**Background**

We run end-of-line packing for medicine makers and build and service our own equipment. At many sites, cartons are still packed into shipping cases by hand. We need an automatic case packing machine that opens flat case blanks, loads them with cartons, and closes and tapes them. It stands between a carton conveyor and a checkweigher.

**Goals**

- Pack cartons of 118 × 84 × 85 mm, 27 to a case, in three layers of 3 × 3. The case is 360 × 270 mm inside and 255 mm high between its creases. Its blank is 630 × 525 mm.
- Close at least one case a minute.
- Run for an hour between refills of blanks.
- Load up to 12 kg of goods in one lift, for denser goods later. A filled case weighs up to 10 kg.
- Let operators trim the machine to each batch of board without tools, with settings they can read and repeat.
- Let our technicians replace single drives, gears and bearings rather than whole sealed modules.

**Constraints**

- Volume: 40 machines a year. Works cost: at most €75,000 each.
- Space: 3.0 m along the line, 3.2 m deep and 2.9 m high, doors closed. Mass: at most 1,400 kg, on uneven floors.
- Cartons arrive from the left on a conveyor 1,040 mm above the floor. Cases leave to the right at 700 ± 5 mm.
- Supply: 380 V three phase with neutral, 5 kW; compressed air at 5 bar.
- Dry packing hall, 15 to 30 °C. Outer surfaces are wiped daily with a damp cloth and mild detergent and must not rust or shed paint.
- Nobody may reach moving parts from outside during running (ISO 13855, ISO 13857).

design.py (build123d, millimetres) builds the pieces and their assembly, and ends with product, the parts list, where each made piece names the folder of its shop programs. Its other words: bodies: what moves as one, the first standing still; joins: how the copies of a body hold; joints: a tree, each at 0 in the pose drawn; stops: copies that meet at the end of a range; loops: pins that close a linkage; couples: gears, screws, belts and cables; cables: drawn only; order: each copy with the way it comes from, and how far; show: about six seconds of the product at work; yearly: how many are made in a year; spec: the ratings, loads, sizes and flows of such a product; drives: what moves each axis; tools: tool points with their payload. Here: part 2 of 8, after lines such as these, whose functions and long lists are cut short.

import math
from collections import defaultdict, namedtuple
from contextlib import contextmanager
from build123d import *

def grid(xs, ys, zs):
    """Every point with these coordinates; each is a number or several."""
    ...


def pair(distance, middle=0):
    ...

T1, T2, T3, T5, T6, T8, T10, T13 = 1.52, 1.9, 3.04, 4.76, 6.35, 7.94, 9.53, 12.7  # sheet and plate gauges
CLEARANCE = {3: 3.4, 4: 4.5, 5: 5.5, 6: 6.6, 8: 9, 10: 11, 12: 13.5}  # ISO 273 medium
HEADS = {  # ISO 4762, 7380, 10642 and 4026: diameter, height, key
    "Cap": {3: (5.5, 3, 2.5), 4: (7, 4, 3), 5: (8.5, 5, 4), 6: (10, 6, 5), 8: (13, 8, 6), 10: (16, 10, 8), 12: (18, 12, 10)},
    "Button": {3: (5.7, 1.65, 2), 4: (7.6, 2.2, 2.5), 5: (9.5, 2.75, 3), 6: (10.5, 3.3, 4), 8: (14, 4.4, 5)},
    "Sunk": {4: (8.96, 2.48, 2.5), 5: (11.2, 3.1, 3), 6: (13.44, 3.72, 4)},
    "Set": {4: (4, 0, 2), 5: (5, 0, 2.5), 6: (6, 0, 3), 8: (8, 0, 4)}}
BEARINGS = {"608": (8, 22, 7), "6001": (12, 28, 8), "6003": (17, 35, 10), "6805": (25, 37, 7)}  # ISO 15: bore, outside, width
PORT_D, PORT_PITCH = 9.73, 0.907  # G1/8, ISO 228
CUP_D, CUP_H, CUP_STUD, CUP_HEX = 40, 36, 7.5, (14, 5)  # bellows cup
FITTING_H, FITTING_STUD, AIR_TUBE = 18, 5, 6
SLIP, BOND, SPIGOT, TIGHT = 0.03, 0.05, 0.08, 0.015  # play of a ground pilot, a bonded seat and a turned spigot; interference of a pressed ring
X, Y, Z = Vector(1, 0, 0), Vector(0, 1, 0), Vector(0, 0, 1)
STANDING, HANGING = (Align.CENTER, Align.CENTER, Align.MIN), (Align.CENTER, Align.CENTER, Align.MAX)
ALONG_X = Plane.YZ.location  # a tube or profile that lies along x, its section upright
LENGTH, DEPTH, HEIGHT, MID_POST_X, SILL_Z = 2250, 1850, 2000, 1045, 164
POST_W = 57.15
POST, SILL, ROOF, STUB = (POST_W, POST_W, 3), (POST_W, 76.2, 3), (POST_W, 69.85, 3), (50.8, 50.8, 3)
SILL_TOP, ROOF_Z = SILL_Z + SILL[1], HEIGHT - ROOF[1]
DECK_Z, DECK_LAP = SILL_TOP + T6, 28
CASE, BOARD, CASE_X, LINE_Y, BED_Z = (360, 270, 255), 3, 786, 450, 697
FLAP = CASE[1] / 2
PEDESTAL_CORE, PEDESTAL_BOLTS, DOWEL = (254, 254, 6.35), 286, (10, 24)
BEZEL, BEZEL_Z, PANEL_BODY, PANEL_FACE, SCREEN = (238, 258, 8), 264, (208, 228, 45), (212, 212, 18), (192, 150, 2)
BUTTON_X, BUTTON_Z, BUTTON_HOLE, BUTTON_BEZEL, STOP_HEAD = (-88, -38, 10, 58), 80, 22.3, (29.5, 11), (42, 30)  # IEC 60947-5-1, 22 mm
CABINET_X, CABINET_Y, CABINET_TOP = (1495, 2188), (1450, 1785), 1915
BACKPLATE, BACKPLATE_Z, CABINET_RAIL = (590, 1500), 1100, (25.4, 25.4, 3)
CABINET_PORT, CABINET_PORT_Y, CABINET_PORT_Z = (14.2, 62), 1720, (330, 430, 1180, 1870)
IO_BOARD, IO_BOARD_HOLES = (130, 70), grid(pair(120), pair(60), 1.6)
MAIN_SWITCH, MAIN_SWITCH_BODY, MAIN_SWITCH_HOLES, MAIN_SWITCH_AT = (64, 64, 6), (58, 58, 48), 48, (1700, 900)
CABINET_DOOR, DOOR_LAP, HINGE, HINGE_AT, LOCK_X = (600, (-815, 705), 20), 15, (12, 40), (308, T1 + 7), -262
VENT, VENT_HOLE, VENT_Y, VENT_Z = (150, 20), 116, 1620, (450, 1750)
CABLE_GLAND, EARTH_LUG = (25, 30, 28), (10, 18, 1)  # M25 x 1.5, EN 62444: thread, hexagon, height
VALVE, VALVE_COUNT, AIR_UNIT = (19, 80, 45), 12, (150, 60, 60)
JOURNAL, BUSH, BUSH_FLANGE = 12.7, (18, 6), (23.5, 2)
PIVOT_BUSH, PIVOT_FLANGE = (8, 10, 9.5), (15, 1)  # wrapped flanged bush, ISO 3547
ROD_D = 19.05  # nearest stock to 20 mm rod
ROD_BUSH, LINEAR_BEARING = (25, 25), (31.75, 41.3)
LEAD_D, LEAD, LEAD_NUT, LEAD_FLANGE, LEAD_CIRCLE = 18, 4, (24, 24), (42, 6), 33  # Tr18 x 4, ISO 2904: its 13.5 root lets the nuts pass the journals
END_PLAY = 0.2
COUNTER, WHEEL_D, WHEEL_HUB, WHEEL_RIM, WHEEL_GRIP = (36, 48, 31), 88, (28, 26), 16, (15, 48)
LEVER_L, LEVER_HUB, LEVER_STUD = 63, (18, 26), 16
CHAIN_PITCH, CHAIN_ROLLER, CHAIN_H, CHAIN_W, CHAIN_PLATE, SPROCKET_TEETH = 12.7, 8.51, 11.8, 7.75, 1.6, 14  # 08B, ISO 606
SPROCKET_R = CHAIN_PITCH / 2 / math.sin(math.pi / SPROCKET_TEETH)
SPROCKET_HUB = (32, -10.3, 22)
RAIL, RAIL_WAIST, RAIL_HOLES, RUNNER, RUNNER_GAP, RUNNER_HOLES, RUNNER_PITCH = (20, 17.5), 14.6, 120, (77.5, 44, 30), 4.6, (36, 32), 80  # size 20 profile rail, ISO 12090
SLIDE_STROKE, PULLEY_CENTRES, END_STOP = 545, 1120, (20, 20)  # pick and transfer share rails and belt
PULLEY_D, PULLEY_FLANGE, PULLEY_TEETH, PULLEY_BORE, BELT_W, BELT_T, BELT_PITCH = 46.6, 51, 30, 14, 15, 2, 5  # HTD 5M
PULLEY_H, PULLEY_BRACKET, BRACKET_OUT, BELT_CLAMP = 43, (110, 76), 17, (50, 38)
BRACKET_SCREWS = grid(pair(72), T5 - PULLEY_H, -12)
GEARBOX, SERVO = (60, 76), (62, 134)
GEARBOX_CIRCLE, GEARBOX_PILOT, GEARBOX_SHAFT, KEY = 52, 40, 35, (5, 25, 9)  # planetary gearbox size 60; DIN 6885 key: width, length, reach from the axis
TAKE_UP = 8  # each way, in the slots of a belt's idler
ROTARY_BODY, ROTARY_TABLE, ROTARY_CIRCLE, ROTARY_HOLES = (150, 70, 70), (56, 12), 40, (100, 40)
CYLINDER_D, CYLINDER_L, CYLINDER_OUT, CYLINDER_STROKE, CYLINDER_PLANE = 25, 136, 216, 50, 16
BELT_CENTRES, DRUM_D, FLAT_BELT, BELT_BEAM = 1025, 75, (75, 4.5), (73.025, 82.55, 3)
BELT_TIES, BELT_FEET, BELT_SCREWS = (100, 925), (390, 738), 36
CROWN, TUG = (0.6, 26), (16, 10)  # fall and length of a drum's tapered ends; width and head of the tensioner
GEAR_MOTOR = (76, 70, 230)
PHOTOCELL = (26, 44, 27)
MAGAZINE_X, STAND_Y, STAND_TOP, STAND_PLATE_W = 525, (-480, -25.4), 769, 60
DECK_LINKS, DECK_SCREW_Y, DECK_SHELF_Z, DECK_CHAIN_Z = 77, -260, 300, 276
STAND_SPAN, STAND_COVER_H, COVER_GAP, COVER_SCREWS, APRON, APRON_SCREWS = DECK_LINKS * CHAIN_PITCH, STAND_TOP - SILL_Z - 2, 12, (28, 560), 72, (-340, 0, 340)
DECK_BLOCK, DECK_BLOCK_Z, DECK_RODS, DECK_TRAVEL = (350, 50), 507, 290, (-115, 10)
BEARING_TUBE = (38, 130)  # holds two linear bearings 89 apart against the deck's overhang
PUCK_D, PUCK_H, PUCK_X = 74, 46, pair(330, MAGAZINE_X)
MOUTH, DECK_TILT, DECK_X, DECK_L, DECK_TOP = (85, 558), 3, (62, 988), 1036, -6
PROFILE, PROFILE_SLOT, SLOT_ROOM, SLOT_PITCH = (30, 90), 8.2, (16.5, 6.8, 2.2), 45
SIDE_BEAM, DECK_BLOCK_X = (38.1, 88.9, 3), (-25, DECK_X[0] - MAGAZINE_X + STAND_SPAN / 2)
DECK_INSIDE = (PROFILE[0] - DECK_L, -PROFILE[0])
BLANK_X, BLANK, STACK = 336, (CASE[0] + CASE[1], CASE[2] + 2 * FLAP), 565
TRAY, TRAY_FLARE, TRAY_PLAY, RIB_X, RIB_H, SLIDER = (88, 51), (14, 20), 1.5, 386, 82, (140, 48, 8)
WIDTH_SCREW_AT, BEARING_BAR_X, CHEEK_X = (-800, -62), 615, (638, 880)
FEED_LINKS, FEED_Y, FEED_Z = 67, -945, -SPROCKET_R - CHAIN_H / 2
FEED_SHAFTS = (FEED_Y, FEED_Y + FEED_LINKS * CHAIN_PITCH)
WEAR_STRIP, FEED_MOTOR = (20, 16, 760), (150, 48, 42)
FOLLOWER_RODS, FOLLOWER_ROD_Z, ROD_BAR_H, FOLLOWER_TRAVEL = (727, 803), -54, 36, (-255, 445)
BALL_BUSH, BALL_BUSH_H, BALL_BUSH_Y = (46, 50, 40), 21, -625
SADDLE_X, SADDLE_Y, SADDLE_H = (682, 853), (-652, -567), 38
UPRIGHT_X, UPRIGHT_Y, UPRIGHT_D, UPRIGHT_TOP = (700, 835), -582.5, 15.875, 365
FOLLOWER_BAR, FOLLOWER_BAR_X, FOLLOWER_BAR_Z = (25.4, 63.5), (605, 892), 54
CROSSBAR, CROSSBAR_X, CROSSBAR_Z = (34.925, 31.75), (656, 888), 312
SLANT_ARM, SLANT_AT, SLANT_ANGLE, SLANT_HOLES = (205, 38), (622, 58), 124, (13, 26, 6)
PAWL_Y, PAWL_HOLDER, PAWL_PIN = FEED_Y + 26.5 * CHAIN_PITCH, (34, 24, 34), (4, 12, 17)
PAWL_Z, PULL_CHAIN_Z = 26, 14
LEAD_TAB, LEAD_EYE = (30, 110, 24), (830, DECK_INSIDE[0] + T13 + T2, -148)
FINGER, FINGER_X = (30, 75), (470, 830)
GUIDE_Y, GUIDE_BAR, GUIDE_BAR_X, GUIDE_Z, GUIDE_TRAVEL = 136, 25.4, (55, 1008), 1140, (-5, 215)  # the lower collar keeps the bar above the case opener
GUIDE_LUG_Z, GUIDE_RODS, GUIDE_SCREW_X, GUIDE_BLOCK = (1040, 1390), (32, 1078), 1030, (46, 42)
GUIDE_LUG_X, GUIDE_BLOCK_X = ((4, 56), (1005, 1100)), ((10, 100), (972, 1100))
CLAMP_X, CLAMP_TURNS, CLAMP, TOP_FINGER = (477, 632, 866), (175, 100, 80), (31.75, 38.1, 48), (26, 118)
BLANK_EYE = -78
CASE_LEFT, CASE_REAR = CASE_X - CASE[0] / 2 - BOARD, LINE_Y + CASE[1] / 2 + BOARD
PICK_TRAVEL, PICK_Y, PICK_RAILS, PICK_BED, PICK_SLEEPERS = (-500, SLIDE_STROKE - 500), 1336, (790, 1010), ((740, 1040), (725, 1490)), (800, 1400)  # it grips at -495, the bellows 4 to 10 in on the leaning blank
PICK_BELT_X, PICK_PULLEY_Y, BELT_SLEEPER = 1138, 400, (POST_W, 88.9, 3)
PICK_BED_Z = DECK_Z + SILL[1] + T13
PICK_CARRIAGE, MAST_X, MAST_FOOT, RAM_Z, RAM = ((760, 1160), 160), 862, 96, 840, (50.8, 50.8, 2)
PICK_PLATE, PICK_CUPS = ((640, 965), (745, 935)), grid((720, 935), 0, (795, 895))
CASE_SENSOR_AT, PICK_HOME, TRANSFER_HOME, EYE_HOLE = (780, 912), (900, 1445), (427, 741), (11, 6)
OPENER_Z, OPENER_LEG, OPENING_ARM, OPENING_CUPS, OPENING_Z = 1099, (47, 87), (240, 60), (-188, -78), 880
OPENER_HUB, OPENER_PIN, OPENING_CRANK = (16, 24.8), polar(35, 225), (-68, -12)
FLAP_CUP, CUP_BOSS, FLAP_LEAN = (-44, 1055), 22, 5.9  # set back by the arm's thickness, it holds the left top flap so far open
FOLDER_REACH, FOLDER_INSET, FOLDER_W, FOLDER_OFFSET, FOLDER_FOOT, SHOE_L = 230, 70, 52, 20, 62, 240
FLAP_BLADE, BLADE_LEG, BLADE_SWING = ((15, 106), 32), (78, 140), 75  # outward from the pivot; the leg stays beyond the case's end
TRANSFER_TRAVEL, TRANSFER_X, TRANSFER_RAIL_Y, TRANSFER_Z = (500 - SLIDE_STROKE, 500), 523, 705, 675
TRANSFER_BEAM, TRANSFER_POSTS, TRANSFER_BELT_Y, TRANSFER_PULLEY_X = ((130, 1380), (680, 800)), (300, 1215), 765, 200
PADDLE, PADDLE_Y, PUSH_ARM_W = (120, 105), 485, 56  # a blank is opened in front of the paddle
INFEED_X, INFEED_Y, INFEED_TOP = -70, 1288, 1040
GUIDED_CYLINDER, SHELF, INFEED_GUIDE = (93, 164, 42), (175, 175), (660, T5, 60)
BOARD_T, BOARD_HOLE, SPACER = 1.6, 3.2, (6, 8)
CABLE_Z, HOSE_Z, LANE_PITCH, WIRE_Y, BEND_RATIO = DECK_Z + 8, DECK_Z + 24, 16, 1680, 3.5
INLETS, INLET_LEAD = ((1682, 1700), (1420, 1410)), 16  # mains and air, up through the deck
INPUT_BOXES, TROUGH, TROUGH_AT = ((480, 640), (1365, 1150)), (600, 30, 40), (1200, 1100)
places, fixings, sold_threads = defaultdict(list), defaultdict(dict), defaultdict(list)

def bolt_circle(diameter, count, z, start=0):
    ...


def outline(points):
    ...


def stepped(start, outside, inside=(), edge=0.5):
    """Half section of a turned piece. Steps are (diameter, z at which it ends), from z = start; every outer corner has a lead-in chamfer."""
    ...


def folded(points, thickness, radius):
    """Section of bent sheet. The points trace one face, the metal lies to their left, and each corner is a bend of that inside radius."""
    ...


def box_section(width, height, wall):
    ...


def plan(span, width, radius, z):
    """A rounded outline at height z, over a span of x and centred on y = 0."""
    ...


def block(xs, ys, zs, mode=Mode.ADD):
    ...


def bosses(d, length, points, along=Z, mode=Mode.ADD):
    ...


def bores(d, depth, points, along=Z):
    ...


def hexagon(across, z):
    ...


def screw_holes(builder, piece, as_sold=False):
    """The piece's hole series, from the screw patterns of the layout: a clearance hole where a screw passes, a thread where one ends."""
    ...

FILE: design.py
def make_touch_panel():
    with BuildPart() as panel:
        extrude(plan(pair(BEZEL[0]), BEZEL[1], 4, 0), amount=BEZEL[2])
        Box(*PANEL_BODY, align=HANGING)
        screw_holes(panel, "Touch panel", as_sold=True)
    return panel.part


def make_touch_panel_frame():
    with BuildPart() as frame:
        block(pair(PANEL_FACE[0]), pair(*PANEL_FACE[1:]), (BEZEL[2], BEZEL[2] + 1))
        block(pair(SCREEN[0] + 4), pair(SCREEN[1] + 4, SCREEN[2]), (BEZEL[2], BEZEL[2] + 1), Mode.SUBTRACT)
    return frame.part


def make_touch_screen():
    with BuildPart() as glass:
        block(pair(SCREEN[0]), pair(*SCREEN[1:]), (BEZEL[2], BEZEL[2] + 0.8))
    return glass.part


def make_button_body():
    with BuildPart() as body:
        revolve(stepped(-48, [(20, -14), (22, 0), BUTTON_BEZEL], [(0, 4), (24.4, BUTTON_BEZEL[1])]))
    return body.part


def make_button_cap():
    with BuildPart() as cap:
        revolve(stepped(4, [(24, BUTTON_BEZEL[1] + 2)], edge=1))
    return cap.part


def make_stop_head():
    with BuildPart() as head:
        revolve(stepped(4, [(24, 17), STOP_HEAD], edge=0))
        fillet(head.edges().group_by(Axis.Z)[-1], 7)
    return head.part


def make_button_nut():
    with BuildPart() as nut:
        extrude(hexagon(27, 0), amount=6)
        Hole(11)
    return nut.part


# ---- Control cabinet
def make_cabinet():
    with BuildPart() as shell:
        wide, deep = CABINET_X[1] - CABINET_X[0], CABINET_Y[1] - CABINET_Y[0]
        extrude(folded([(0, deep), (0, 0), (wide, 0), (wide, deep)], T2, 3), amount=CABINET_TOP - DECK_Z - T2, dir=Z)
        bores(CABINET_PORT[1] - 6, T2, [(0, CABINET_PORT_Y - CABINET_Y[0], z - DECK_Z) for z in CABINET_PORT_Z], X)
        bores(12.5, T2, [(wide, MAIN_SWITCH_AT[0] - CABINET_Y[0], MAIN_SWITCH_AT[1] - DECK_Z)], -X)
        bores(VENT_HOLE, T2, [(wide, VENT_Y - CABINET_Y[0], VENT_Z[0] - DECK_Z)], -X)
        with Locations(grid(wide, VENT_Y - CABINET_Y[0], [VENT_Z[1] - DECK_Z + 10 * k for k in range(-7, 8)])):
            Box(2 * T2, VENT[0], 4, mode=Mode.SUBTRACT)  # slots for the fan's air to leave
        screw_holes(shell, "Cabinet")
    return shell.part


def make_cabinet_cover():
    with BuildPart() as plate:
        block(pair(CABINET_X[1] - CABINET_X[0]), (DECK_Z + 1 - BACKPLATE_Z, CABINET_TOP - BACKPLATE_Z), (0, T1))
        wide, (low, high), _ = CABINET_DOOR
        block(pair(wide - 2 * DOOR_LAP), (low + DOOR_LAP, high - DOOR_LAP), (0, T1), Mode.SUBTRACT)
        fillet(plate.edges().filter_by(Axis.Z), 4)
        screw_holes(plate, "Cabinet cover")
    return plate.part


def make_cabinet_leaf():
    wide, (low, high), flange = CABINET_DOOR
    with BuildPart() as door:
        extrude(Pos(0, low, 0) * (Plane.XZ * folded([(-wide / 2, flange), (-wide / 2, 0), (wide / 2, 0)], T2, 2)), amount=high - low, dir=Y)
        bores(BUTTON_HOLE, T2, [(LOCK_X, 0, 0)])
        screw_holes(door, "Cabinet leaf")
    return door.part


def make_hinge_half(fixed_half):
    (barrel, long), under = HINGE, T1 - HINGE_AT[1]
    with BuildPart() as half:
        if fixed_half:
            bosses(barrel, long, [(0, 0, 0)], -Y)
            block((0, 14), (-long, 0), (under, under + 4))
            bosses(barrel / 2, long - 10, [(0, 0, 0)], Y)
            for y, z in (((-long / 2, -1), (0, 16)), ((-1, long / 2), (barrel / 2 + 1, 16))):  # the nose that the other half meets
                block((under + T2 + 3, 4), y, z)
        else:
            bosses(barrel, long, [(0, 0, 0)], Y)
            block((-28, 0), (0, long), (under + T2, under + T2 + 3))
            bores(barrel / 2 + SPIGOT, long - 8, [(0, 0, 0)], Y)
    return half.part


def make_lock_body():
    with BuildPart() as body:
        revolve(stepped(-4, [(28, 0), (22, 10)], [(10.1, 2), (16.1, 10)]))
    return body.part


def make_lock_insert():
    """With its cam, which turns behind the cabinet's cover."""
    with BuildPart() as insert:
        back = -4 - END_PLAY
        revolve(stepped(back, [(10, 2), (16, 5)], edge=0))
        block(pair(7), pair(7), (5, 10))  # for the key
        block((-35, 8), pair(16), (back - 3, back))
        block((-35, -26), pair(16), (back, -T1))
    return insert.part


def make_filter_fan():
    """A louvred grille on its housing; the filter mat and the fan's wheel are left out."""
    wide, high = VENT
    with BuildPart() as vent:
        extrude(plan(pair(wide), wide, 6, 0), amount=high)
        Cylinder(VENT_HOLE / 2 - 1, 50, align=HANGING)
        bores(VENT_HOLE - 8, 50 + high - 3, [(0, 0, -50)])
        with GridLocations(0, 12, 1, 8):
            Box(VENT_HOLE - 16, 6, high, align=STANDING, mode=Mode.SUBTRACT)
        screw_holes(vent, "Filter fan")
    return vent.part


def make_cable_gland():
    """As tightened on its lead."""
    screw, across, high = CABLE_GLAND
    with BuildPart() as gland:
        revolve(stepped(-14, [(screw, 0), (across - 2, high)]))
        extrude(hexagon(across, 0), amount=5)
        Hole(INLET_LEAD / 2)
    return gland.part


def make_earth_lug():
    wide, long, thick = EARTH_LUG
    with BuildPart() as lug:
        extrude(plan((-wide / 2, long - 8), wide, wide, 0), amount=thick)
        block((long - 11, long), pair(5), (0, 5))
        Hole(2.65)
    return lug.part


def make_cabinet_roof():
    with BuildPart() as plate:
        extrude(plan(pair(CABINET_X[1] - CABINET_X[0]), CABINET_Y[1] - CABINET_Y[0], 3, -T2), amount=T2)
    return plate.part


def make_cabinet_rail():
    with BuildPart() as tube:
        extrude(box_section(*CABINET_RAIL), amount=BACKPLATE[1] / 2, both=True)
        screw_holes(tube, "Cabinet rail")
    return tube.part


def make_backplate():
    with BuildPart() as plate:
        extrude(plan(pair(BACKPLATE[0]), BACKPLATE[1], 6, -T6), amount=T6)
        screw_holes(plate, "Backplate")
    return plate.part


def make_main_switch():
    with BuildPart() as switch:
        with Locations((0, 0, -T2)):
            Box(*MAIN_SWITCH_BODY, align=HANGING)
        Cylinder(4, T2, align=HANGING)
        screw_holes(switch, "Main switch", as_sold=True)
    return switch.part


def make_main_switch_knob():
    with BuildPart() as knob:
        Box(*MAIN_SWITCH, align=STANDING)
        Cylinder(19, MAIN_SWITCH[2] + 8, align=STANDING)
        Box(10, 44, MAIN_SWITCH[2] + 26, align=STANDING)
        screw_holes(knob, "Main switch knob")
    return knob.part


def make_grommet():
    """The membranes that close round each lead are left out."""
    with BuildPart() as ring:
        bore, rim = CABINET_PORT
        revolve(stepped(-2, [(rim - 4.5, 0), (rim - 6, T2), (rim, T2 + 2)], edge=0))
        bores(bore, T2 + 4, [(0, 0, -2), *bolt_circle(2 * LANE_PITCH, 6, -2, 40)])
    return ring.part


def make_device(size, name):
    """A housing on a flange with two ears, stepped for its terminals."""
    wide, high, deep = size
    with BuildPart() as device:
        Box(wide, high + 28, 3, align=STANDING)
        Box(wide, high, 0.7 * deep, align=STANDING)
        Box(wide, high - 30, deep, align=STANDING)
        screw_holes(device, name)
    return device.part


def make_interface_board():
    with BuildPart() as board:
        Box(*IO_BOARD, BOARD_T, align=STANDING)
        bores(BOARD_HOLE, BOARD_T, IO_BOARD_HOLES, -Z)
    return board.part


def make_valve_bank():
    with BuildPart() as bank:
        wide, high, deep = VALVE
        Box(wide * VALVE_COUNT + 30, high, 6, align=STANDING)
        Box(wide * VALVE_COUNT, high, 20, align=STANDING)
        with GridLocations(wide, 0, VALVE_COUNT, 1):
            Box(wide - 1, high - 10, deep, align=STANDING)
        screw_holes(bank, "Valve bank")
    return bank.part


def make_air_unit():
    with BuildPart() as service:
        wide, high, deep = AIR_UNIT
        Box(wide + 30, high, 3, align=STANDING)
        Box(*AIR_UNIT, align=STANDING)
        bosses(42, 130, [(0, 0, deep / 2)], -Y)  # bowl
        bosses(36, 85, [(0, 0, deep / 2)], Y)  # knob
        bosses(40, 20, [(0, 0, deep)])  # gauge
        screw_holes(service, "Air unit")
    return service.part


def make_hose_trough():
    """Guides the loop of the pick carriage's sleeve."""
    long, wide, high = TROUGH
    with BuildPart() as trough:
        extrude(Plane.XZ * folded([(-wide, high), (-wide / 2, 0), (wide / 2, 0), (wide, high)], T1, 2), amount=long / 2, both=True)
    return trough.part


# ---- Adjusters, guides and drives that several stations share
def make_dowel():
    with BuildPart() as pin:
        revolve(stepped(0, [DOWEL]))
    return pin.part


def make_flanged_bush():
    with BuildPart() as bush:
        revolve(stepped(-BUSH[1], [(BUSH[0] + 3 * TIGHT, 0), BUSH_FLANGE], [(JOURNAL + SPIGOT, BUSH_FLANGE[1])], 0.3))
    return bush.part


def make_pivot_bush():
    (bore, seat, length), thick = PIVOT_BUSH, PIVOT_FLANGE[1]
    with BuildPart() as bush:
        revolve(stepped(thick - length, [(seat + 3 * TIGHT, 0), PIVOT_FLANGE], [(bore, thick)], 0.3))
    return bush.part


def make_linear_bearing():
    with BuildPart() as sleeve:
        revolve(stepped(-LINEAR_BEARING[1], [(LINEAR_BEARING[0] - BOND, 0)], [(ROD_D + BOND, 0)], 0.3))
    return sleeve.part


def make_rod_bush():
    with BuildPart() as bush:
        revolve(stepped(-ROD_BUSH[1], [(ROD_BUSH[0] + 3 * TIGHT, 0)], [(ROD_D + SPIGOT, 0)], 0.3))
    return bush.part


def make_collar(bore, name):
    with BuildPart() as collar:
        revolve(stepped(0, [(bore + 17, 13)], [(bore + BOND, 13)]))
        screw_holes(collar, name, as_sold=True)
    return collar.part


def make_lead_screw(length, head, tail):
    with BuildPart() as spindle:
        revolve(stepped(-length - tail, [(JOURNAL, -length), (LEAD_D, 0), (JOURNAL, head)], edge=0.3))
    return spindle.part


def make_lead_nut(name):
    with BuildPart() as nut:
        revolve(stepped(-LEAD_NUT[1], [(LEAD_NUT[0] - 0.3, 0), LEAD_FLANGE], [(LEAD_D, LEAD_FLANGE[1])]))
        screw_holes(nut, name)
    return nut.part


def wheel_section(d, hub, bore):
    """A dished disc with a thick rim, on a hub that starts at z = 0."""
    r, top = d / 2, hub[1] + WHEEL_RIM
    face = outline([(bore / 2, 0), (hub[0] / 2, 0), (hub[0] / 2, hub[1] - 6), (r, hub[1]), (r, top), (r - 12, top), (r - 14, hub[1] + 4), (bore / 2, hub[1] + 2)])
    return Plane.XZ * face.fillet_2d(4, face.vertices().filter_by_position(Axis.X, r - 12, r))


def make_handwheel(upright, name):
    with BuildPart() as wheel:
        revolve(wheel_section(WHEEL_D, WHEEL_HUB, JOURNAL + SLIP))
        if upright:
            bosses(*WHEEL_GRIP, [(WHEEL_D / 2 - 9, 0, WHEEL_HUB[1] + 8)])
        else:
            block((-WHEEL_D / 4, WHEEL_D / 2 - 8), pair(WHEEL_GRIP[0]), (WHEEL_HUB[1] + 5, WHEEL_HUB[1] + 12))
        screw_holes(wheel, name, as_sold=True)
    return wheel.part


def make_position_counter():
    with BuildPart() as counter:
        wide, long, high = COUNTER
        block(pair(wide), (wide / 2 - long, wide / 2), (0, high))
        fillet(counter.edges().filter_by(Axis.Z), 5)
        block(pair(wide - 12), (wide / 2 - long, wide / 2 - long + 1), (high - 14, high - 5), Mode.SUBTRACT)  # window
        Hole(JOURNAL / 2 + 0.2)
        screw_holes(counter, "Position counter")
    return counter.part


def make_clamp_lever():
    with BuildPart() as lever:
        revolve(stepped(-LEVER_STUD, [(6, 0), (13, 6), LEVER_HUB]))
        extrude(Plane.XZ * outline([(0, 14), (LEVER_L, 31), (LEVER_L, 38), (0, 24)]), amount=5, both=True)
    return lever.part


def make_sprocket():
    with BuildPart() as wheel:
        across, low, high = SPROCKET_HUB
        tooth, ledge, shoulder = CHAIN_W / 2 - 0.3, CHAIN_W / 2 + CHAIN_PLATE, 2 * SPROCKET_R - CHAIN_H
        revolve(stepped(low, [(across, -ledge), (shoulder, -tooth), (2 * SPROCKET_R + 1, tooth), (shoulder, ledge), (across, high)], [(JOURNAL + SLIP, high)], 0))
        bores(CHAIN_ROLLER + 0.4, 2 * tooth, bolt_circle(2 * SPROCKET_R, SPROCKET_TEETH, -tooth, 90))
        screw_holes(wheel, "Sprocket", as_sold=True)
    return wheel.part


def make_chain(links):
    """Round two sprockets that stand so many links apart; the link plates are drawn as two bands."""
    centres = links * CHAIN_PITCH
    wraps = [(x + centres * (x > 0), y, z) for x, y, z in bolt_circle(2 * SPROCKET_R, SPROCKET_TEETH, -CHAIN_W / 2, 90) if abs(x) > 1]
    with BuildPart() as chain:
        for z in (CHAIN_W / 2, -CHAIN_W / 2 - CHAIN_PLATE):
            for r, mode in ((SPROCKET_R + CHAIN_H / 2, Mode.ADD), (SPROCKET_R - CHAIN_H / 2, Mode.SUBTRACT)):
                extrude(plan((-r, centres + r), 2 * r, r, z), amount=CHAIN_PLATE, mode=mode)
        bosses(CHAIN_ROLLER, CHAIN_W, wraps + grid([k * CHAIN_PITCH for k in range(links + 1)], pair(2 * SPROCKET_R), -CHAIN_W / 2))
    return chain.part


def rail_section(play):
    wide, high, waist = RAIL[0] / 2 + play, RAIL[1] + play, RAIL_WAIST / 2 + play
    side = [(wide, 0), (wide, 5), (waist, 7.5), (waist, 10), (wide, 12.5), (wide, high)]
    return Plane.YZ * outline(side + [(-y, z) for y, z in side[::-1]])


def make_profile_rail():
    half = (SLIDE_STROKE + RUNNER_PITCH + RUNNER[0]) / 2 - 1
    with BuildPart() as rail:
        extrude(rail_section(0), amount=half, both=True)
        screw_holes(rail, "Profile rail")
    return rail.part


def make_runner_block():
    with BuildPart() as runner:
        block(pair(RUNNER[0]), pair(RUNNER[1]), (RUNNER_GAP, RUNNER[2]))
        extrude(rail_section(BOND), amount=RUNNER[0], both=True, mode=Mode.SUBTRACT)
        screw_holes(runner, "Runner block", as_sold=True)
    return runner.part


def toothed_wheel(bore):
    half = BELT_W / 2 + 1
    revolve(stepped(-half - 1.5, [(PULLEY_FLANGE, -half), (PULLEY_D, half), (PULLEY_FLANGE, half + 1.5)], [(bore, half + 1.5)], 0))
    bores(3.1, 2 * half, bolt_circle(PULLEY_D - 1.2, PULLEY_TEETH, -half, 6))


def make_drive_pulley():
    with BuildPart() as pulley:
        toothed_wheel(PULLEY_BORE)
        revolve(stepped(10, [(32, BRACKET_OUT + 1)], [(PULLEY_BORE, BRACKET_OUT + 1)], 0))
        block((0, KEY[2] + 0.3), pair(KEY[0] + SLIP), pair(2 * KEY[1]), Mode.SUBTRACT)
        screw_holes(pulley, "Drive pulley", as_sold=True)
    return pulley.part


def make_idler_pulley():
    with BuildPart() as pulley:
        toothed_wheel(12.1)
    return pulley.part


def make_idler_stud():
    with BuildPart() as stud:
        revolve(stepped(-10.2, [(12, 10.2), (18, BRACKET_OUT), (8, BRACKET_OUT + 7)], edge=0))
        extrude(hexagon(17, -16.2), amount=6)
    return stud.part


def make_belt(centres, wheel, wide, thick):
    """The belt's back, without teeth or tread."""
    with BuildPart() as belt:
        for r, mode in ((wheel / 2 + thick, Mode.ADD), (wheel / 2, Mode.SUBTRACT)):
            extrude(plan((-r, centres + r), 2 * r, r, -wide / 2), amount=wide, mode=mode)
    return belt.part


def take_up_slot(wide, at=(0, 0, 0), through=Z):
    """A slot along x through a plate."""
    extrude(Plane(at, x_dir=X, z_dir=through) * plan(pair(wide + 2 * TAKE_UP), wide, wide, 0), amount=T8, both=True, mode=Mode.SUBTRACT)


def pulley_angle():
    section = folded([(PULLEY_BRACKET[1] - PULLEY_H, BRACKET_OUT + T5), (-PULLEY_H, BRACKET_OUT + T5), (-PULLEY_H, -26)], T5, 6)
    extrude(Plane.YZ * section, amount=PULLEY_BRACKET[0] / 2, both=True)


def make_servo_bracket():
    with BuildPart() as bracket:
        pulley_angle()
        Hole(GEARBOX_PILOT / 2 + 0.25)
        screw_holes(bracket, "Servo bracket")
    return bracket.part


def make_idler_bracket():
    with BuildPart() as bracket:
        pulley_angle()
        Hole(4)
        for at in BRACKET_SCREWS:
            take_up_slot(CLEARANCE[6], at, Y)
        screw_holes(bracket, "Idler bracket")
    return bracket.part


def make_belt_anvil():
    with BuildPart() as anvil:
        Box(*BELT_CLAMP, PULLEY_H + PULLEY_D / 2 - RUNNER[2] - T13, align=HANGING)
        screw_holes(anvil, "Belt anvil")
    return anvil.part


def make_belt_clamp():
    with BuildPart() as plate:
        extrude(plan(pair(BELT_CLAMP[0]), BELT_CLAMP[1], 3, 0), amount=T5)
        screw_holes(plate, "Belt clamp")
    return plate.part


def make_servo_gearbox():
    with BuildPart() as case:
        revolve(stepped(-3, [(GEARBOX_PILOT, 0), GEARBOX], [(PULLEY_BORE + 0.2, 20), (0, GEARBOX[1])]))
        screw_holes(case, "Servo gearbox", as_sold=True)
    return case.part


def make_servo_motor():
    with BuildPart() as motor:
        extrude(plan(pair(SERVO[0]), SERVO[0], 7, GEARBOX[1]), amount=SERVO[1] - 26)
        bosses(SERVO[0] - 8, SERVO[1], [(0, 0, GEARBOX[1])])  # encoder
        for z in (24, 92):  # plugs
            block(pair(20), (SERVO[0] / 2, SERVO[0] / 2 + 12), pair(24, GEARBOX[1] + z))
    return motor.part


def make_servo_shaft():
    with BuildPart() as shaft:
        revolve(stepped(-GEARBOX_SHAFT, [(PULLEY_BORE - SLIP, 19.8)]))
        block((0, KEY[2]), pair(KEY[0]), pair(KEY[1], -20))
    return shaft.part


def make_rotary_cylinder():
    with BuildPart() as body:
        long, wide, deep = ROTARY_BODY
        block(pair(long), pair(wide), (-ROTARY_TABLE[1] - deep, -ROTARY_TABLE[1]))
        chamfer(body.edges().filter_by(Axis.X), 3)
        bores(30.2, 30, [(0, 0, -ROTARY_TABLE[1])], -Z)
        bores(AIR_TUBE + 0.2, 12, grid(-long / 2, pair(30), -ROTARY_TABLE[1] - deep / 2), X)
        screw_holes(body, "Rotary cylinder", as_sold=True)
    return body.part


def make_rotary_table():
    with BuildPart() as table:
        revolve(stepped(-ROTARY_TABLE[1] - 29.8, [(30, 0.3 - ROTARY_TABLE[1]), (ROTARY_TABLE[0], 0)]))
        screw_holes(table, "Rotary table", as_sold=True)
    return table.part


def make_air_cylinder():
    with BuildPart() as body:
        bosses(CYLINDER_D - 3, CYLINDER_L - 10, [(10, 0, 0)], X)
        bosses(CYLINDER_D, 18, grid((10, CYLINDER_L - 30), 0, 0), X)
        bosses(10, 22, grid((19, CYLINDER_L - 21), 0, 0), Z)  # ports
        extrude(plan((-8, 16), 16, 8, -8.8), amount=17.6)
        Hole(4.02)
        bores(8.1, CYLINDER_L - 30, [(CYLINDER_L, 0, 0)], -X)
    return body.part


def make_piston_rod():
    with BuildPart() as rod:
        bosses(8, 125, [(CYLINDER_OUT, 0, 0)], -X)
        bosses(18, 11.6, [(CYLINDER_OUT, 0, -5.8)])
        bores(8.04, 12, [(CYLINDER_OUT, 0, -6)])
    return rod.part


def make_pivot_spacer():
    with BuildPart() as spacer:
        revolve(stepped(0, [(15, CYLINDER_PLANE - 9)], [(8.2, CYLINDER_PLANE - 9)]))
    return spacer.part


def belt_plate():
    extrude(plan((-DRUM_D / 2 - 3, BELT_CENTRES + DRUM_D / 2 + 3), DRUM_D + 1, 10, 0), amount=T6)
    take_up_slot(CLEARANCE[6])


def make_belt_motor_plate():
    with BuildPart() as plate:
        belt_plate()
        bores(GEARBOX_PILOT + 0.5, T6, [(BELT_CENTRES, 0, 0)])
        screw_holes(plate, "Belt motor plate")
    return plate.part


def make_belt_outer_plate():
    with BuildPart() as plate:
        belt_plate()
        bores(BEARINGS["6001"][0], T6, [(BELT_CENTRES, 0, 0)])
        screw_holes(plate, "Belt outer plate")
    return plate.part


def make_belt_beam():
    with BuildPart() as tube:
        extrude(box_section(*BELT_BEAM), amount=BELT_CENTRES - DRUM_D - 20)
        screw_holes(tube, "Belt beam")
    return tube.part


def drum_section(bore):
    """Half section of a drum; its crown keeps the belt in the middle."""
    (fall, long), r, section = CROWN, DRUM_D / 2, stepped(1, [(DRUM_D, BELT_BEAM[1] - 1)], bore, 1)
    for end, way in ((1, 1), (BELT_BEAM[1] - 1, -1)):
        section -= Plane.XZ * outline([(r - fall, end), (r + 1, end), (r + 1, end + way * long), (r, end + way * long)])
    return section


def turned_drive_drum():
    _, seat, width = BEARINGS["6001"]
    with BuildPart(mode=Mode.PRIVATE) as drum:
        revolve(drum_section([(GEARBOX_CIRCLE + 13, 4), (PULLEY_BORE, GEARBOX_SHAFT), (seat - 3.5, BELT_BEAM[1] - width - 3), (seat - TIGHT, BELT_BEAM[1] - 1)]))
        screw_holes(drum, "Drive drum")
    return drum.part


def make_drive_drum():
    """Keyed on the gear motor's shaft, with a ball bearing in its other end."""
    with BuildPart() as drum:
        add(turned_drive_drum())
        block((0, KEY[2] + 0.3), pair(KEY[0] + SLIP), (0, GEARBOX_SHAFT + 1), Mode.SUBTRACT)
    return drum.part


def make_drum_pin():
    journal, _, width = BEARINGS["6001"]
    with BuildPart() as pin:
        revolve(stepped(-width - 3, [(journal + 0.01, -3), (journal + 4, 0), (journal + 3 * TIGHT, T6 - END_PLAY)], edge=0.3))
    return pin.part


def make_belt_tug():
    """Lies under an axle screw; its jack screw bears on the plate's end, to tension and track the belt."""
    (wide, head), face = TUG, -DRUM_D / 2 - 6 - TAKE_UP
    with BuildPart() as tug:
        with BuildSketch(Plane.XY.offset(-wide / 2)) as side:
            add(outline([(10, 0), (10, T5), (face - head, T5), (face - head, -head), (face, -head), (face, 0)]))
            fillet(side.vertices().sort_by_distance((face, 0, 0))[0], 4)
        extrude(amount=wide)
        screw_holes(tug, "Belt tug")
    return tug.part


def make_idler_drum():
    with BuildPart() as drum:
        _, seat, width = BEARINGS["6001"]
        revolve(drum_section([(seat - TIGHT, width + 3), (seat - 3.5, BELT_BEAM[1] - width - 3), (seat - TIGHT, BELT_BEAM[1] - 1)]))
    return drum.part


def make_drum_axle():
    with BuildPart() as axle:
        journal, _, width = BEARINGS["6001"]
        revolve(stepped(0, [(journal + 0.01, width + 3), (journal + 4, width + 6), (journal + 10, BELT_BEAM[1] - width - 6), (journal + 4, BELT_BEAM[1] - width - 3), (journal + 0.01, BELT_BEAM[1])], edge=0.3))
        screw_holes(axle, "Drum axle")
    return axle.part

def make_gear_motor():
    with BuildPart() as motor:
        wide, gear, long = GEAR_MOTOR
        revolve(stepped(-long, [(wide - 2, -gear), (GEARBOX[0], 0), (GEARBOX_PILOT, 3)], [(0, -20), (PULLEY_BORE + 0.2, 3)]))
        extrude(plan(pair(wide), wide, 8, -gear), amount=16)
        block((-wide / 2 - 24, 0), pair(44), pair(50, -gear - 50))  # terminal box
        screw_holes(motor, "Gear motor", as_sold=True)
    return motor.part


def make_gear_motor_shaft():
    with BuildPart() as shaft:
        revolve(stepped(-19.8, [(PULLEY_BORE - SLIP, GEARBOX_SHAFT)]))
        block((0, KEY[2]), pair(KEY[0]), pair(KEY[1], 21))
    return shaft.part


def make_photocell():
    with BuildPart() as sensor:
        Box(*PHOTOCELL, align=STANDING)
        fillet(sensor.edges().filter_by(Axis.Z), 2)
        screw_holes(sensor, "Photocell")
    return sensor.part


# ---- Magazine stand and lift
def make_stand_post():
    with BuildPart() as tube:
        extrude(box_section(*STUB), amount=STAND_TOP - T10 - SILL_Z)
        screw_holes(tube, "Stand post")
    return tube.part


def make_stand_cap():
    with BuildPart() as cap:
        extrude(plan(pair(STUB[0]), STUB[1], 4, -T10), amount=T10)
        screw_holes(cap, "Stand cap")
    return cap.part


def make_stand_side_tube():
    with BuildPart() as tube:
        extrude(box_section(STUB[0], *SILL[1:]), amount=STAND_Y[1] - STAND_Y[0] - STUB[0])
    return tube.part


def make_stand_front_tube():
    with BuildPart() as tube:
        extrude(box_section(STUB[0], *SILL[1:]), amount=STAND_SPAN - STUB[0])
        screw_holes(tube, "Stand front tube")
    return tube.part


def make_stand_floor():
    with BuildPart() as plate:
        front = STAND_Y[0] - STUB[1] / 2
        extrude(Plane.YZ * folded([(front, -APRON), (front, 0), (POST_W - 6, 0)], T2, 4), amount=(STAND_SPAN - STUB[0]) / 2 - 1, both=True)
        screw_holes(plate, "Stand floor")
    return plate.part


def make_stand_cover():
    """Closes the outside of a lift and wraps its front post; turned over, it fits the other side."""
    half, rear = STUB[0] / 2, STAND_Y[1] - STAND_Y[0] + 18
    with BuildPart() as cover:
        extrude(folded([(half - 2, -half), (-half - COVER_GAP, -half), (-half - COVER_GAP, rear), (-half, rear)], T1, 2), amount=STAND_COVER_H / 2, both=True)
        screw_holes(cover, "Stand cover")
    return cover.part


def make_lift_shelf():
    with BuildPart() as plate:
        block(pair(STUB[0] - 10), (STAND_Y[0] + STUB[0] / 2 - DECK_SCREW_Y, STAND_Y[1] - STUB[0] / 2 - DECK_SCREW_Y), (0, T10))
        Hole(BUSH[0] / 2)
        bores(ROD_D + SLIP, T10, grid(0, pair(DECK_RODS), 0))
    return plate.part


def make_stand_top():
    with BuildPart() as plate:
        block(pair(STAND_PLATE_W), (STAND_Y[0] - STUB[0] / 2 - DECK_SCREW_Y, -1 - DECK_SCREW_Y), (0, T10))
        Hole(BUSH[0] / 2)
        screw_holes(plate, "Stand top")
    return plate.part


def make_chain_puck():
    with BuildPart() as puck:
        ledge = DECK_CHAIN_Z - CHAIN_W / 2 - CHAIN_PLATE - SILL_TOP - T2  # both runs of the chain slide on it
        revolve(stepped(0, [(PUCK_D, ledge), (2 * SPROCKET_R - CHAIN_H - 1, PUCK_H)], [(CLEARANCE[6], PUCK_H)], 1))
        screw_holes(puck, "Chain puck")
    return puck.part


def make_deck_rod():
    with BuildPart() as rod:
        Cylinder(ROD_D / 2, STAND_TOP - DECK_SHELF_Z, align=HANGING)
        screw_holes(rod, "Deck rod")
    return rod.part


def make_deck_lift_block():
    with BuildPart() as slide:
        block(DECK_BLOCK_X, pair(DECK_BLOCK[0]), (0, DECK_BLOCK[1]))
        Hole(LEAD_NUT[0] / 2)
        bores(BEARING_TUBE[0], DECK_BLOCK[1], grid(0, pair(DECK_RODS), 0))
        screw_holes(slide, "Deck lift block")
    return slide.part


def make_bearing_tube():
    (across, long), (seat, deep) = BEARING_TUBE, LINEAR_BEARING
    with BuildPart() as tube:
        revolve(stepped(0, [(across - BOND, DECK_BLOCK[1]), (across + 3, long)], [(seat, deep), (round(ROD_D) + 4, long - deep), (seat, long)]))
    return tube.part


# ---- Magazine deck
def profile_section():
    """Slotted aluminium profile 30 x 90, slot 8."""
    wide, high = PROFILE
    across, deep, lip = SLOT_ROOM
    with BuildSketch(mode=Mode.PRIVATE) as section:
        RectangleRounded(wide, high, 2)
        with GridLocations(wide - 2 * lip - deep, SLOT_PITCH, 2, 2):
            RectangleRounded(deep, across, 1, mode=Mode.SUBTRACT)
        with GridLocations(wide - lip, SLOT_PITCH, 2, 2):
            Rectangle(2 * lip, PROFILE_SLOT, mode=Mode.SUBTRACT)
        RectangleRounded(wide - 14, SLOT_PITCH - across - 5, 1.5, mode=Mode.SUBTRACT)
        with GridLocations(0, high - 14, 1, 2):
            RectangleRounded(wide - 5, 9, 1.5, mode=Mode.SUBTRACT)
    return section.face()


def head_ways(piece):
    """Holes through the slots' lips, so that the screws' heads bear on the profile's solid core."""
    for hole in fixings[piece].values():
        if not hole.tapped:
            bores(HEADS["Cap"][hole.d][0] + 1, PROFILE[0], [hole.at], -hole.along)


def make_front_profile():
    with BuildPart() as bar:
        extrude(profile_section(), amount=DECK_X[1] - DECK_X[0])
        screw_holes(bar, "Front profile")
        head_ways("Front profile")
    return bar.part


def make_mouth_profile():
    with BuildPart() as bar:
        extrude(profile_section(), amount=DECK_X[1] - DECK_X[0])
        screw_holes(bar, "Mouth profile")
        head_ways("Mouth profile")
    return bar.part


def make_left_deck_beam():
    with BuildPart() as tube:
        extrude(box_section(*SIDE_BEAM), amount=DECK_L - 2 * (PROFILE[0] + T10))
        bores(BUSH[0], SIDE_BEAM[0], [(-SIDE_BEAM[0] / 2, DECK_TOP - SIDE_BEAM[1] / 2 - WIDTH_SCREW_AT[1], WIDTH_SCREW_AT[0] - DECK_INSIDE[0] - T10)], X)
        screw_holes(tube, "Left deck beam")
    return tube.part


def make_right_deck_beam():
    with BuildPart() as tube:
        extrude(box_section(*SIDE_BEAM), amount=DECK_L - 2 * (PROFILE[0] + T10))
        screw_holes(tube, "Right deck beam")
    return tube.part


def make_beam_end():
    with BuildPart() as plate:
        extrude(plan(pair(SIDE_BEAM[0]), SIDE_BEAM[1], 4, 0), amount=T10)
        screw_holes(plate, "Beam end")
    return plate.part


def tray_section(thickness):
    """Floor, side wall and a flared lip that leads the blanks in."""
    return Plane.XZ * folded([(-TRAY_FLARE[0], TRAY[1] + TRAY_FLARE[1]), (0, TRAY[1]), (0, 0), (TRAY[0], 0)], thickness, T3)


def make_left_tray():
    """Its floor lies level with the chains, so that the stack stands square on all three."""
    with BuildPart() as tray:
        extrude(tray_section(T3), amount=DECK_L / 2 - 1, both=True)
        screw_holes(tray, "Left tray")
    return tray.part


def make_right_tray():
    with BuildPart() as tray:
        extrude(tray_section(T2), amount=DECK_L / 2 - 1, both=True)
        screw_holes(tray, "Right tray")
    return tray.part


def make_tray_rib():
    with BuildPart() as rib:
        step = DECK_TOP - (PROFILE[1] - SLOT_PITCH - SLIDER[2]) / 2
        block((0, T10), (DECK_INSIDE[0] + 2, DECK_INSIDE[1] - 2), (step, -T3))
        block((0, T10), (DECK_INSIDE[0] + 60, DECK_INSIDE[1] - 60), (DECK_TOP - RIB_H, step))
        bores(LEAD_NUT[0], T10, [(0, *WIDTH_SCREW_AT)], X)
        screw_holes(rib, "Tray rib")
    return rib.part


def make_tray_slider():
    with BuildPart() as slider:
        extrude(plan(pair(SLIDER[0]), SLIDER[1], 2, -SLIDER[2] / 2), amount=SLIDER[2])
        screw_holes(slider, "Tray slider")
    return slider.part


def deck_bar():
    block((0, T13), DECK_INSIDE, (DECK_TOP - RIB_H, DECK_TOP - 0.5))


def make_bearing_bar():
    with BuildPart() as bar:
        deck_bar()
        bores(BUSH[0], T13, [(0, *WIDTH_SCREW_AT)], X)
        screw_holes(bar, "Bearing bar")
    return bar.part


def make_chain_cheek():
    with BuildPart() as bar:
        deck_bar()
        bores(BUSH[0], T13, grid(0, FEED_SHAFTS, FEED_Z), X)
        screw_holes(bar, "Chain cheek")
    return bar.part


def make_wear_strip():
    with BuildPart() as strip:
        Box(*WEAR_STRIP)
        screw_holes(strip, "Wear strip")
    return strip.part


def make_rod_bar():
    with BuildPart() as bar:
        block((T13, CHEEK_X[1] - CHEEK_X[0]), (0, T13), pair(ROD_BAR_H))
        bores(ROD_D + SLIP, T13, [(x - CHEEK_X[0], 0, 0) for x in FOLLOWER_RODS], Y)
        screw_holes(bar, "Rod bar")
    return bar.part


def make_lead_tab():
    with BuildPart() as tab:
        wide, long, nose = LEAD_TAB
        extrude(outline([(-wide / 2, long), (-wide / 2, nose), (-7, -12), (7, -12), (wide / 2, nose), (wide / 2, long)]), amount=T2)
        fillet(tab.edges().filter_by(Axis.Z), 3)
        Hole(5)
        screw_holes(tab, "Lead tab")
    return tab.part


def make_follower_rod():
    with BuildPart() as rod:
        Cylinder(ROD_D / 2, DECK_L - 2 * PROFILE[0] - END_PLAY)
    return rod.part


def make_feed_shaft():
    with BuildPart() as shaft:
        Cylinder(JOURNAL / 2, CHEEK_X[1] - CHEEK_X[0] + T13 + FEED_MOTOR[2] + 13, align=STANDING)
    return shaft.part


def make_feed_motor():
    with BuildPart() as motor:
        long, wide, high = FEED_MOTOR
        extrude(plan((-wide / 2, wide), wide, 5, 0), amount=high)
        bosses(high - 4, long - wide, [(wide, 0, high / 2)], X)
        Hole(10.1)
        screw_holes(motor, "Feed motor")
    return motor.part


def make_feed_motor_sleeve():
    with BuildPart() as sleeve:
        revolve(stepped(1, [(20, FEED_MOTOR[2] + END_PLAY), (28, FEED_MOTOR[2] + 13)], [(JOURNAL + SLIP, FEED_MOTOR[2] + 13)]))
        screw_holes(sleeve, "Feed motor sleeve", as_sold=True)
    return sleeve.part


def make_ball_bush():
    with BuildPart() as housing:
        Box(*BALL_BUSH, align=HANGING)
        chamfer(housing.edges().filter_by(Axis.Y).group_by(Axis.Z)[0], 6)
        bores(ROD_D + BOND, BALL_BUSH[1], [(0, -BALL_BUSH[1] / 2, -BALL_BUSH_H)], Y)
        for way in (Y, -Y):  # seals
            bores(30, 2, [way * BALL_BUSH[1] / 2 - Z * BALL_BUSH_H], -way)
        screw_holes(housing, "Ball bush", as_sold=True)
    return housing.part


def make_follower_saddle():
    with BuildPart() as saddle:
        wide = SADDLE_X[1] - SADDLE_X[0]
        extrude(Plane.XZ * folded([(wide, T5 - SADDLE_H), (wide, T5), (0, T5), (0, T5 - SADDLE_H)], T5, 6), amount=SADDLE_Y[1] - SADDLE_Y[0], dir=Y)
        screw_holes(saddle, "Follower saddle")
    return saddle.part


def make_follower_upright():
    with BuildPart() as rod:
        Cylinder(UPRIGHT_D / 2, UPRIGHT_TOP - FOLLOWER_ROD_Z - BALL_BUSH_H - T5, align=STANDING)
        screw_holes(rod, "Follower upright")
    return rod.part


def make_follower_bar():
    with BuildPart() as bar:
        Box(*FOLLOWER_BAR, FOLLOWER_BAR_X[1] - FOLLOWER_BAR_X[0], align=STANDING)
        bores(16, FOLLOWER_BAR[1], [(0, -FOLLOWER_BAR[1] / 2, x - FOLLOWER_BAR_X[0]) for x in UPRIGHT_X], Y)
        screw_holes(bar, "Follower bar")
    return bar.part


def make_follower_crossbar():
    with BuildPart() as bar:
        Box(*CROSSBAR, CROSSBAR_X[1] - CROSSBAR_X[0], align=STANDING)
        bores(16, CROSSBAR[1], [(0, -CROSSBAR[1] / 2, x - CROSSBAR_X[0]) for x in UPRIGHT_X], Y)
        screw_holes(bar, "Follower crossbar")
    return bar.part


def make_follower_arm():
    with BuildPart() as arm:
        hole, pitch, count = SLANT_HOLES
        extrude(plan((-20, SLANT_ARM[0] - 6), SLANT_ARM[1], 8, 0), amount=T5)
        bores(hole, T5, grid([SLANT_ARM[0] - 24 - k * pitch for k in range(count)], 0, 0))
        screw_holes(arm, "Follower arm")
    return arm.part


def make_pawl_holder():
    with BuildPart() as holder:
        back = UPRIGHT_Y - FOLLOWER_BAR[0] / 2 - PAWL_Y
        block(pair(PAWL_HOLDER[0]), (back - PAWL_HOLDER[1], back), pair(PAWL_HOLDER[2]))
        Hole(PAWL_PIN[1] / 2)
        screw_holes(holder, "Pawl holder")
    return holder.part


def make_pawl_pin():
    with BuildPart() as pin:
        tip, shank, knob = PAWL_PIN
        revolve(stepped(-PAWL_Z - 9, [(tip, 1 - PAWL_Z), (shank - SPIGOT, PAWL_HOLDER[2] / 2), (knob, PAWL_HOLDER[2] / 2 + 58)]))
    return pin.part


def make_lower_finger():
    with BuildPart() as finger:
        extrude(plan(pair(FINGER[0]), FINGER[1], 5, 0), amount=T5)
        screw_holes(finger, "Lower finger")
    return finger.part


def make_blank_stack():
    with BuildPart() as stack:
        block((0, BLANK[0]), (-STACK, 0), (0, BLANK[1]))
        for z in (0, BLANK[1] - FLAP):  # slots between the flaps of the outermost panels
            block(pair(6, CASE[0]), (-STACK, BOARD - STACK), (z, z + FLAP), Mode.SUBTRACT)
            block(pair(6, CASE[1]), (BOARD - STACK, 0), (z, z + FLAP), Mode.SUBTRACT)
    return stack.part


# ---- Top guide
def guide_lug(side):
    block([x - GUIDE_RODS[side] for x in GUIDE_LUG_X[side]], (POST_W - GUIDE_Y, 28), (0, T10))


def make_left_lower_lug():
    with BuildPart() as lug:
        guide_lug(0)
        Hole((ROD_D + SLIP) / 2)
    return lug.part


def make_left_upper_lug():
    with BuildPart() as lug:
        guide_lug(0)
        screw_holes(lug, "Left upper lug")
    return lug.part


def make_right_lower_lug():
    with BuildPart() as lug:
        guide_lug(1)
        Hole((ROD_D + SLIP) / 2)
        bores(BUSH[0], T10, [(GUIDE_SCREW_X - GUIDE_RODS[1], 0, 0)])
    return lug.part


def make_right_upper_lug():
    with BuildPart() as lug:
        guide_lug(1)
        bores(BUSH[0], T10, [(GUIDE_SCREW_X - GUIDE_RODS[1], 0, 0)])
        screw_holes(lug, "Right upper lug")
    return lug.part


def make_guide_rod():
    with BuildPart() as rod:
        Cylinder(ROD_D / 2, GUIDE_LUG_Z[1] - GUIDE_LUG_Z[0], align=HANGING)
        screw_holes(rod, "Guide rod")
    return rod.part


def make_left_guide_block():
    with BuildPart() as slide:
        extrude(plan([x - GUIDE_RODS[0] for x in GUIDE_BLOCK_X[0]], GUIDE_BLOCK[0], 4, -GUIDE_BLOCK[1]), amount=GUIDE_BLOCK[1])
        Hole(LINEAR_BEARING[0] / 2)
        screw_holes(slide, "Left guide block")
    return slide.part


def make_right_guide_block():
    with BuildPart() as slide:
        extrude(plan([x - GUIDE_RODS[1] for x in GUIDE_BLOCK_X[1]], GUIDE_BLOCK[0], 4, -GUIDE_BLOCK[1]), amount=GUIDE_BLOCK[1])
        Hole(LINEAR_BEARING[0] / 2)
        bores(LEAD_NUT[0], GUIDE_BLOCK[1], [(GUIDE_SCREW_X - GUIDE_RODS[1], 0, 0)], -Z)
        screw_holes(slide, "Right guide block")
    return slide.part


def make_guide_bar():
    with BuildPart() as bar:
        Box(GUIDE_BAR, GUIDE_BAR, GUIDE_BAR_X[1] - GUIDE_BAR_X[0], align=STANDING)
        screw_holes(bar, "Guide bar")
    return bar.part


def make_finger_clamp():
    with BuildPart() as clamp:
        room = GUIDE_BAR + END_PLAY
        block(pair(CLAMP[0]), (-room / 2, CLAMP[1] - room / 2), pair(CLAMP[2]))
        Box(CLAMP[0], room, room, mode=Mode.SUBTRACT)
        bores(6, CLAMP[2] / 2, [(0, 5, 0)])  # thread for the lever
        screw_holes(clamp, "Finger clamp")
    return clamp.part


def make_top_finger():
    with BuildPart() as finger:
        block(pair(TOP_FINGER[0]), (CLAMP[2] / 2 - TOP_FINGER[1], CLAMP[2] / 2), (0, T5))
        fillet(finger.edges().filter_by(Axis.Z), 3)
        bores(EYE_HOLE[0], T5, [(0, BLANK_EYE, 0)])
        screw_holes(finger, "Top finger")
    return finger.part


# ---- Erector and transfer
def make_pick_sleeper():
    with BuildPart() as tube:
        extrude(box_section(*SILL), amount=PICK_BED[0][1] - PICK_BED[0][0])
        screw_holes(tube, "Pick sleeper")
    return tube.part


def make_belt_sleeper():
    with BuildPart() as tube:
        extrude(box_section(*BELT_SLEEPER), amount=PULLEY_CENTRES + PULLEY_BRACKET[0])
        screw_holes(tube, "Belt sleeper")
    return tube.part


def make_pick_bed():
    with BuildPart() as plate:
        Box(*(b - a for a, b in PICK_BED), T13, align=HANGING)
        screw_holes(plate, "Pick bed")
    return plate.part


def make_pick_carriage():
    with BuildPart() as plate:
        extrude(plan([x - MAST_X for x in PICK_CARRIAGE[0]], PICK_CARRIAGE[1], 6, 0), amount=T13)
        screw_holes(plate, "Pick carriage")
    return plate.part


def make_ram_flange():
    with BuildPart() as plate:
        extrude(plan(pair(MAST_FOOT), MAST_FOOT, 6, 0), amount=T6)
        Hole(RAM[0] / 4)
        screw_holes(plate, "Ram flange")
    return plate.part


def make_pick_mast():
    with BuildPart() as tube:
        length = RAM_Z - PICK_BED_Z - RUNNER[2] - T13 - T6
        extrude(box_section(*RAM), amount=length + RAM[0])
        split(bisect_by=Plane((0, 0, length), z_dir=-X - Z))
    return tube.part


def make_pick_ram():
    with BuildPart() as tube:
        length = PICK_Y - CASE_REAR - CUP_H - T13 - T6
        extrude(box_section(*RAM), amount=length + RAM[0])
        split(bisect_by=Plane((0, 0, length), z_dir=-X - Z))
    return tube.part


def make_pick_plate():
    with BuildPart() as plate:
        with Locations((-MAST_X, 0, -RAM_Z)):
            block(PICK_PLATE[0], (0, T13), PICK_PLATE[1])
            block([CASE_LEFT + x for x in OPENER_LEG], (0, T13), (RAM_Z, OPENER_Z - T6))
            bores(PORT_D, T13, PICK_CUPS, Y)
            bores(EYE_HOLE[0], T13, [(CASE_SENSOR_AT[0] - EYE_HOLE[1], 0, CASE_SENSOR_AT[1])], Y)
        fillet(plate.edges().filter_by(Axis.Y).group_by(Axis.X)[-1], 8)
        screw_holes(plate, "Pick plate")
    return plate.part


def make_opener_bracket():
    with BuildPart() as bracket:
        lug, (near, far), tail = OPENER_HUB[0] / 2, OPENER_LEG, Vector(OPENER_PIN) + Vector(polar(CYLINDER_OUT, 90))
        neck = [(lug + 4, CUP_H + 4), (near - 3, CUP_H + 4), (near + 5, CUP_H - 3)]  # round the magazine's finger
        extrude(outline([(-lug, -lug), (lug, -lug), *neck, (far, CUP_H - 3), (far, 100), (tail.X + 14, tail.Y + 14), (tail.X - 14, tail.Y + 14), (tail.X - 14, tail.Y - 14), (-lug, 80)]), amount=T6, dir=-Z)
        fillet(bracket.edges().filter_by(Axis.Z), 5)
        bores(6, T6, [(0, 0, 0), tail], -Z)
        screw_holes(bracket, "Opener bracket")
    return bracket.part


def make_opening_hub():
    """It runs between the flanges of its two bushes."""
    top = OPENER_HUB[1] - PIVOT_FLANGE[1]
    with BuildPart() as hub:
        revolve(stepped(PIVOT_FLANGE[1], [(OPENER_HUB[0] + 4, 10 - T6), (OPENER_HUB[0], top)], [(PIVOT_BUSH[1], top)]))
    return hub.part


def make_opening_crank():
    """It ends at its hub, outside the case's mouth, so that the cups hold the case while it is loaded."""
    with BuildPart() as crank:
        wall, (front, rear), low = -CUP_H - T13, OPENING_CRANK, OPENING_Z - OPENER_Z - OPENING_ARM[1] / 2
        extrude(Pos(0, front, 0) * (Plane.XZ * folded([(wall, low), (wall, 10 - T6), (-6, 10 - T6)], T6, 10)), amount=-rear - front, dir=Y)
        block((wall - T6, -30), (rear, -rear), (low, 10), Mode.SUBTRACT)  # clear of the bracket
        bores(OPENER_HUB[0] + 0.4, 10, [(0, 0, 0)])
        bores(6, 10, [(*OPENER_PIN, 0)])
        bores(CUP_BOSS + 0.4, T6, [(wall, FLAP_CUP[0], FLAP_CUP[1] - OPENER_Z)], -X)
        screw_holes(crank, "Opening crank")
    return crank.part


def make_cup_boss():
    with BuildPart() as boss:
        revolve(stepped(-T13, [(CUP_BOSS + 3, -T6), (CUP_BOSS, 0)]))
        bores(PORT_D, T13, [(0, 0, 0)], -Z)  # G1/8
    return boss.part


def make_opening_arm():
    with BuildPart() as arm:
        extrude(plan((24 - OPENING_ARM[0], 24), OPENING_ARM[1], 8, -T13), amount=T13)
        bores(PORT_D, T13, grid(OPENING_CUPS, 0, 0), -Z)
        screw_holes(arm, "Opening arm")
    return arm.part


def make_folder_bracket():
    with BuildPart() as bracket:
        back, floor = -ROTARY_TABLE[1] - ROTARY_BODY[2], DECK_Z - BED_Z + FOLDER_REACH
        extrude(Plane.XZ * folded([(ROTARY_BODY[0] / 2 - 10, back), (floor, back), (floor, back - FOLDER_FOOT)], T6, 10), amount=ROTARY_BODY[1] / 2, both=True)
        screw_holes(bracket, "Folder bracket")
    return bracket.part


def make_folder_arm():
    with BuildPart() as arm:
        tip = FOLDER_REACH - T5
        extrude(Plane.XZ * folded([(tip, -2 * FOLDER_OFFSET - T5), (tip, T5), (-ROTARY_TABLE[0] / 2, T5)], T5, 6), amount=FOLDER_W / 2, both=True)
        screw_holes(arm, "Folder arm")
    return arm.part


def make_folder_shoe():
    with BuildPart() as shoe:
        extrude(plan(pair(FOLDER_W), SHOE_L, 12, -T5), amount=T5)
    return shoe.part


def make_blade_arm():
    """Cranked round the end of the case, clear of the long flaps; its end is bent over as the blade."""
    hub, (inside, knee), ((tip, outside), wide), bend = ROTARY_TABLE[0] / 2, BLADE_LEG, FLAP_BLADE, 4
    neck = FOLDER_REACH - 20
    with BuildPart() as arm:
        extrude(outline([(-hub, hub), (-hub, -hub), (knee - 15, -outside), (neck, -outside), (neck, -inside), (knee, -inside), (hub, hub)]), amount=T3, dir=Z)
        fillet(arm.edges().filter_by(Axis.Z).filter_by_position(Axis.X, -hub, knee), 10)
        extrude(Plane.XZ.offset(inside) * folded([(neck, 0), (FOLDER_REACH - T3, 0), (FOLDER_REACH - T3, -wide)], T3, bend), amount=outside - inside, dir=-Y)
        extrude(Pos(0, 0, -2 * bend - wide / 2) * ALONG_X * plan((-outside, -tip), wide, 6, FOLDER_REACH - T3), amount=T3, dir=X)
        screw_holes(arm, "Blade arm")
    return arm.part


def make_transfer_post():
    with BuildPart() as tube:
        extrude(box_section(*STUB), amount=TRANSFER_Z - T13 - T8 - DECK_Z)
    return tube.part


def make_transfer_pad():
    with BuildPart() as plate:
        extrude(plan(pair(STUB[0] + 10), TRANSFER_BEAM[1][1] - TRANSFER_BEAM[1][0], 4, -T8), amount=T8)
        screw_holes(plate, "Transfer pad")
    return plate.part


def make_transfer_beam():
    with BuildPart() as plate:
        Box(*(b - a for a, b in TRANSFER_BEAM), T13, align=HANGING)
        screw_holes(plate, "Transfer beam")
    return plate.part


def make_transfer_arm():
    with BuildPart() as arm:
        face, half = CASE_LEFT - T6 - TRANSFER_X, RUNNER[1] / 2 + 3
        block((-face, face), (-half, TRANSFER_BELT_Y - TRANSFER_RAIL_Y + half), (0, T13))
        block((face - PUSH_ARM_W, face), (PADDLE_Y - TRANSFER_RAIL_Y - PADDLE[0] / 2, 0), (0, T13))
        fillet(arm.edges().filter_by(Axis.Z), 7)
        screw_holes(arm, "Transfer arm")
    return arm.part


def make_transfer_paddle():
    with BuildPart() as paddle:
        block((-T6, 0), pair(PADDLE[0]), (-3, PADDLE[1]))
        fillet(paddle.edges().filter_by(Axis.X), 6)
        screw_holes(paddle, "Transfer paddle")
    return paddle.part


def make_open_case():
    with BuildPart() as case:
        long, wide, high = CASE
        Box(long + 2 * BOARD, wide + 2 * BOARD, high + FLAP, align=STANDING)
        block(pair(long), pair(wide), (BOARD, high + FLAP), Mode.SUBTRACT)
        with Locations(*grid(pair(long), pair(wide), high)):
            Box(4 * BOARD, 4 * BOARD, FLAP, align=STANDING, mode=Mode.SUBTRACT)
        crease = -long / 2 - BOARD
        block((crease, crease + BOARD), pair(wide), (high, high + FLAP), Mode.SUBTRACT)
        extrude(outline([(crease + x, side * (wide / 2 - 2 * BOARD), high) for x, side in ((0, -1), (BOARD, -1), (BOARD, 1), (0, 1))]), amount=FLAP, dir=Z.rotate(Axis.Y, -FLAP_LEAN))  # as its cup holds it
    return case.part


# ---- Collator
def make_infeed_post():
    with BuildPart() as tube:
        extrude(box_section(*STUB), amount=INFEED_TOP - DECK_Z)
    return tube.part


def make_infeed_pad():
    with BuildPart() as plate:
        block(pair(BELT_SCREWS + 24), (-24, 14), (-T13, 0))
        screw_holes(plate, "Infeed pad")
    return plate.part


def make_cylinder_shelf():
    with BuildPart() as plate:
        extrude(plan((50 - SHELF[0], 50), SHELF[1], 6, 0), amount=T8)
        screw_holes(plate, "Cylinder shelf")
    return plate.part
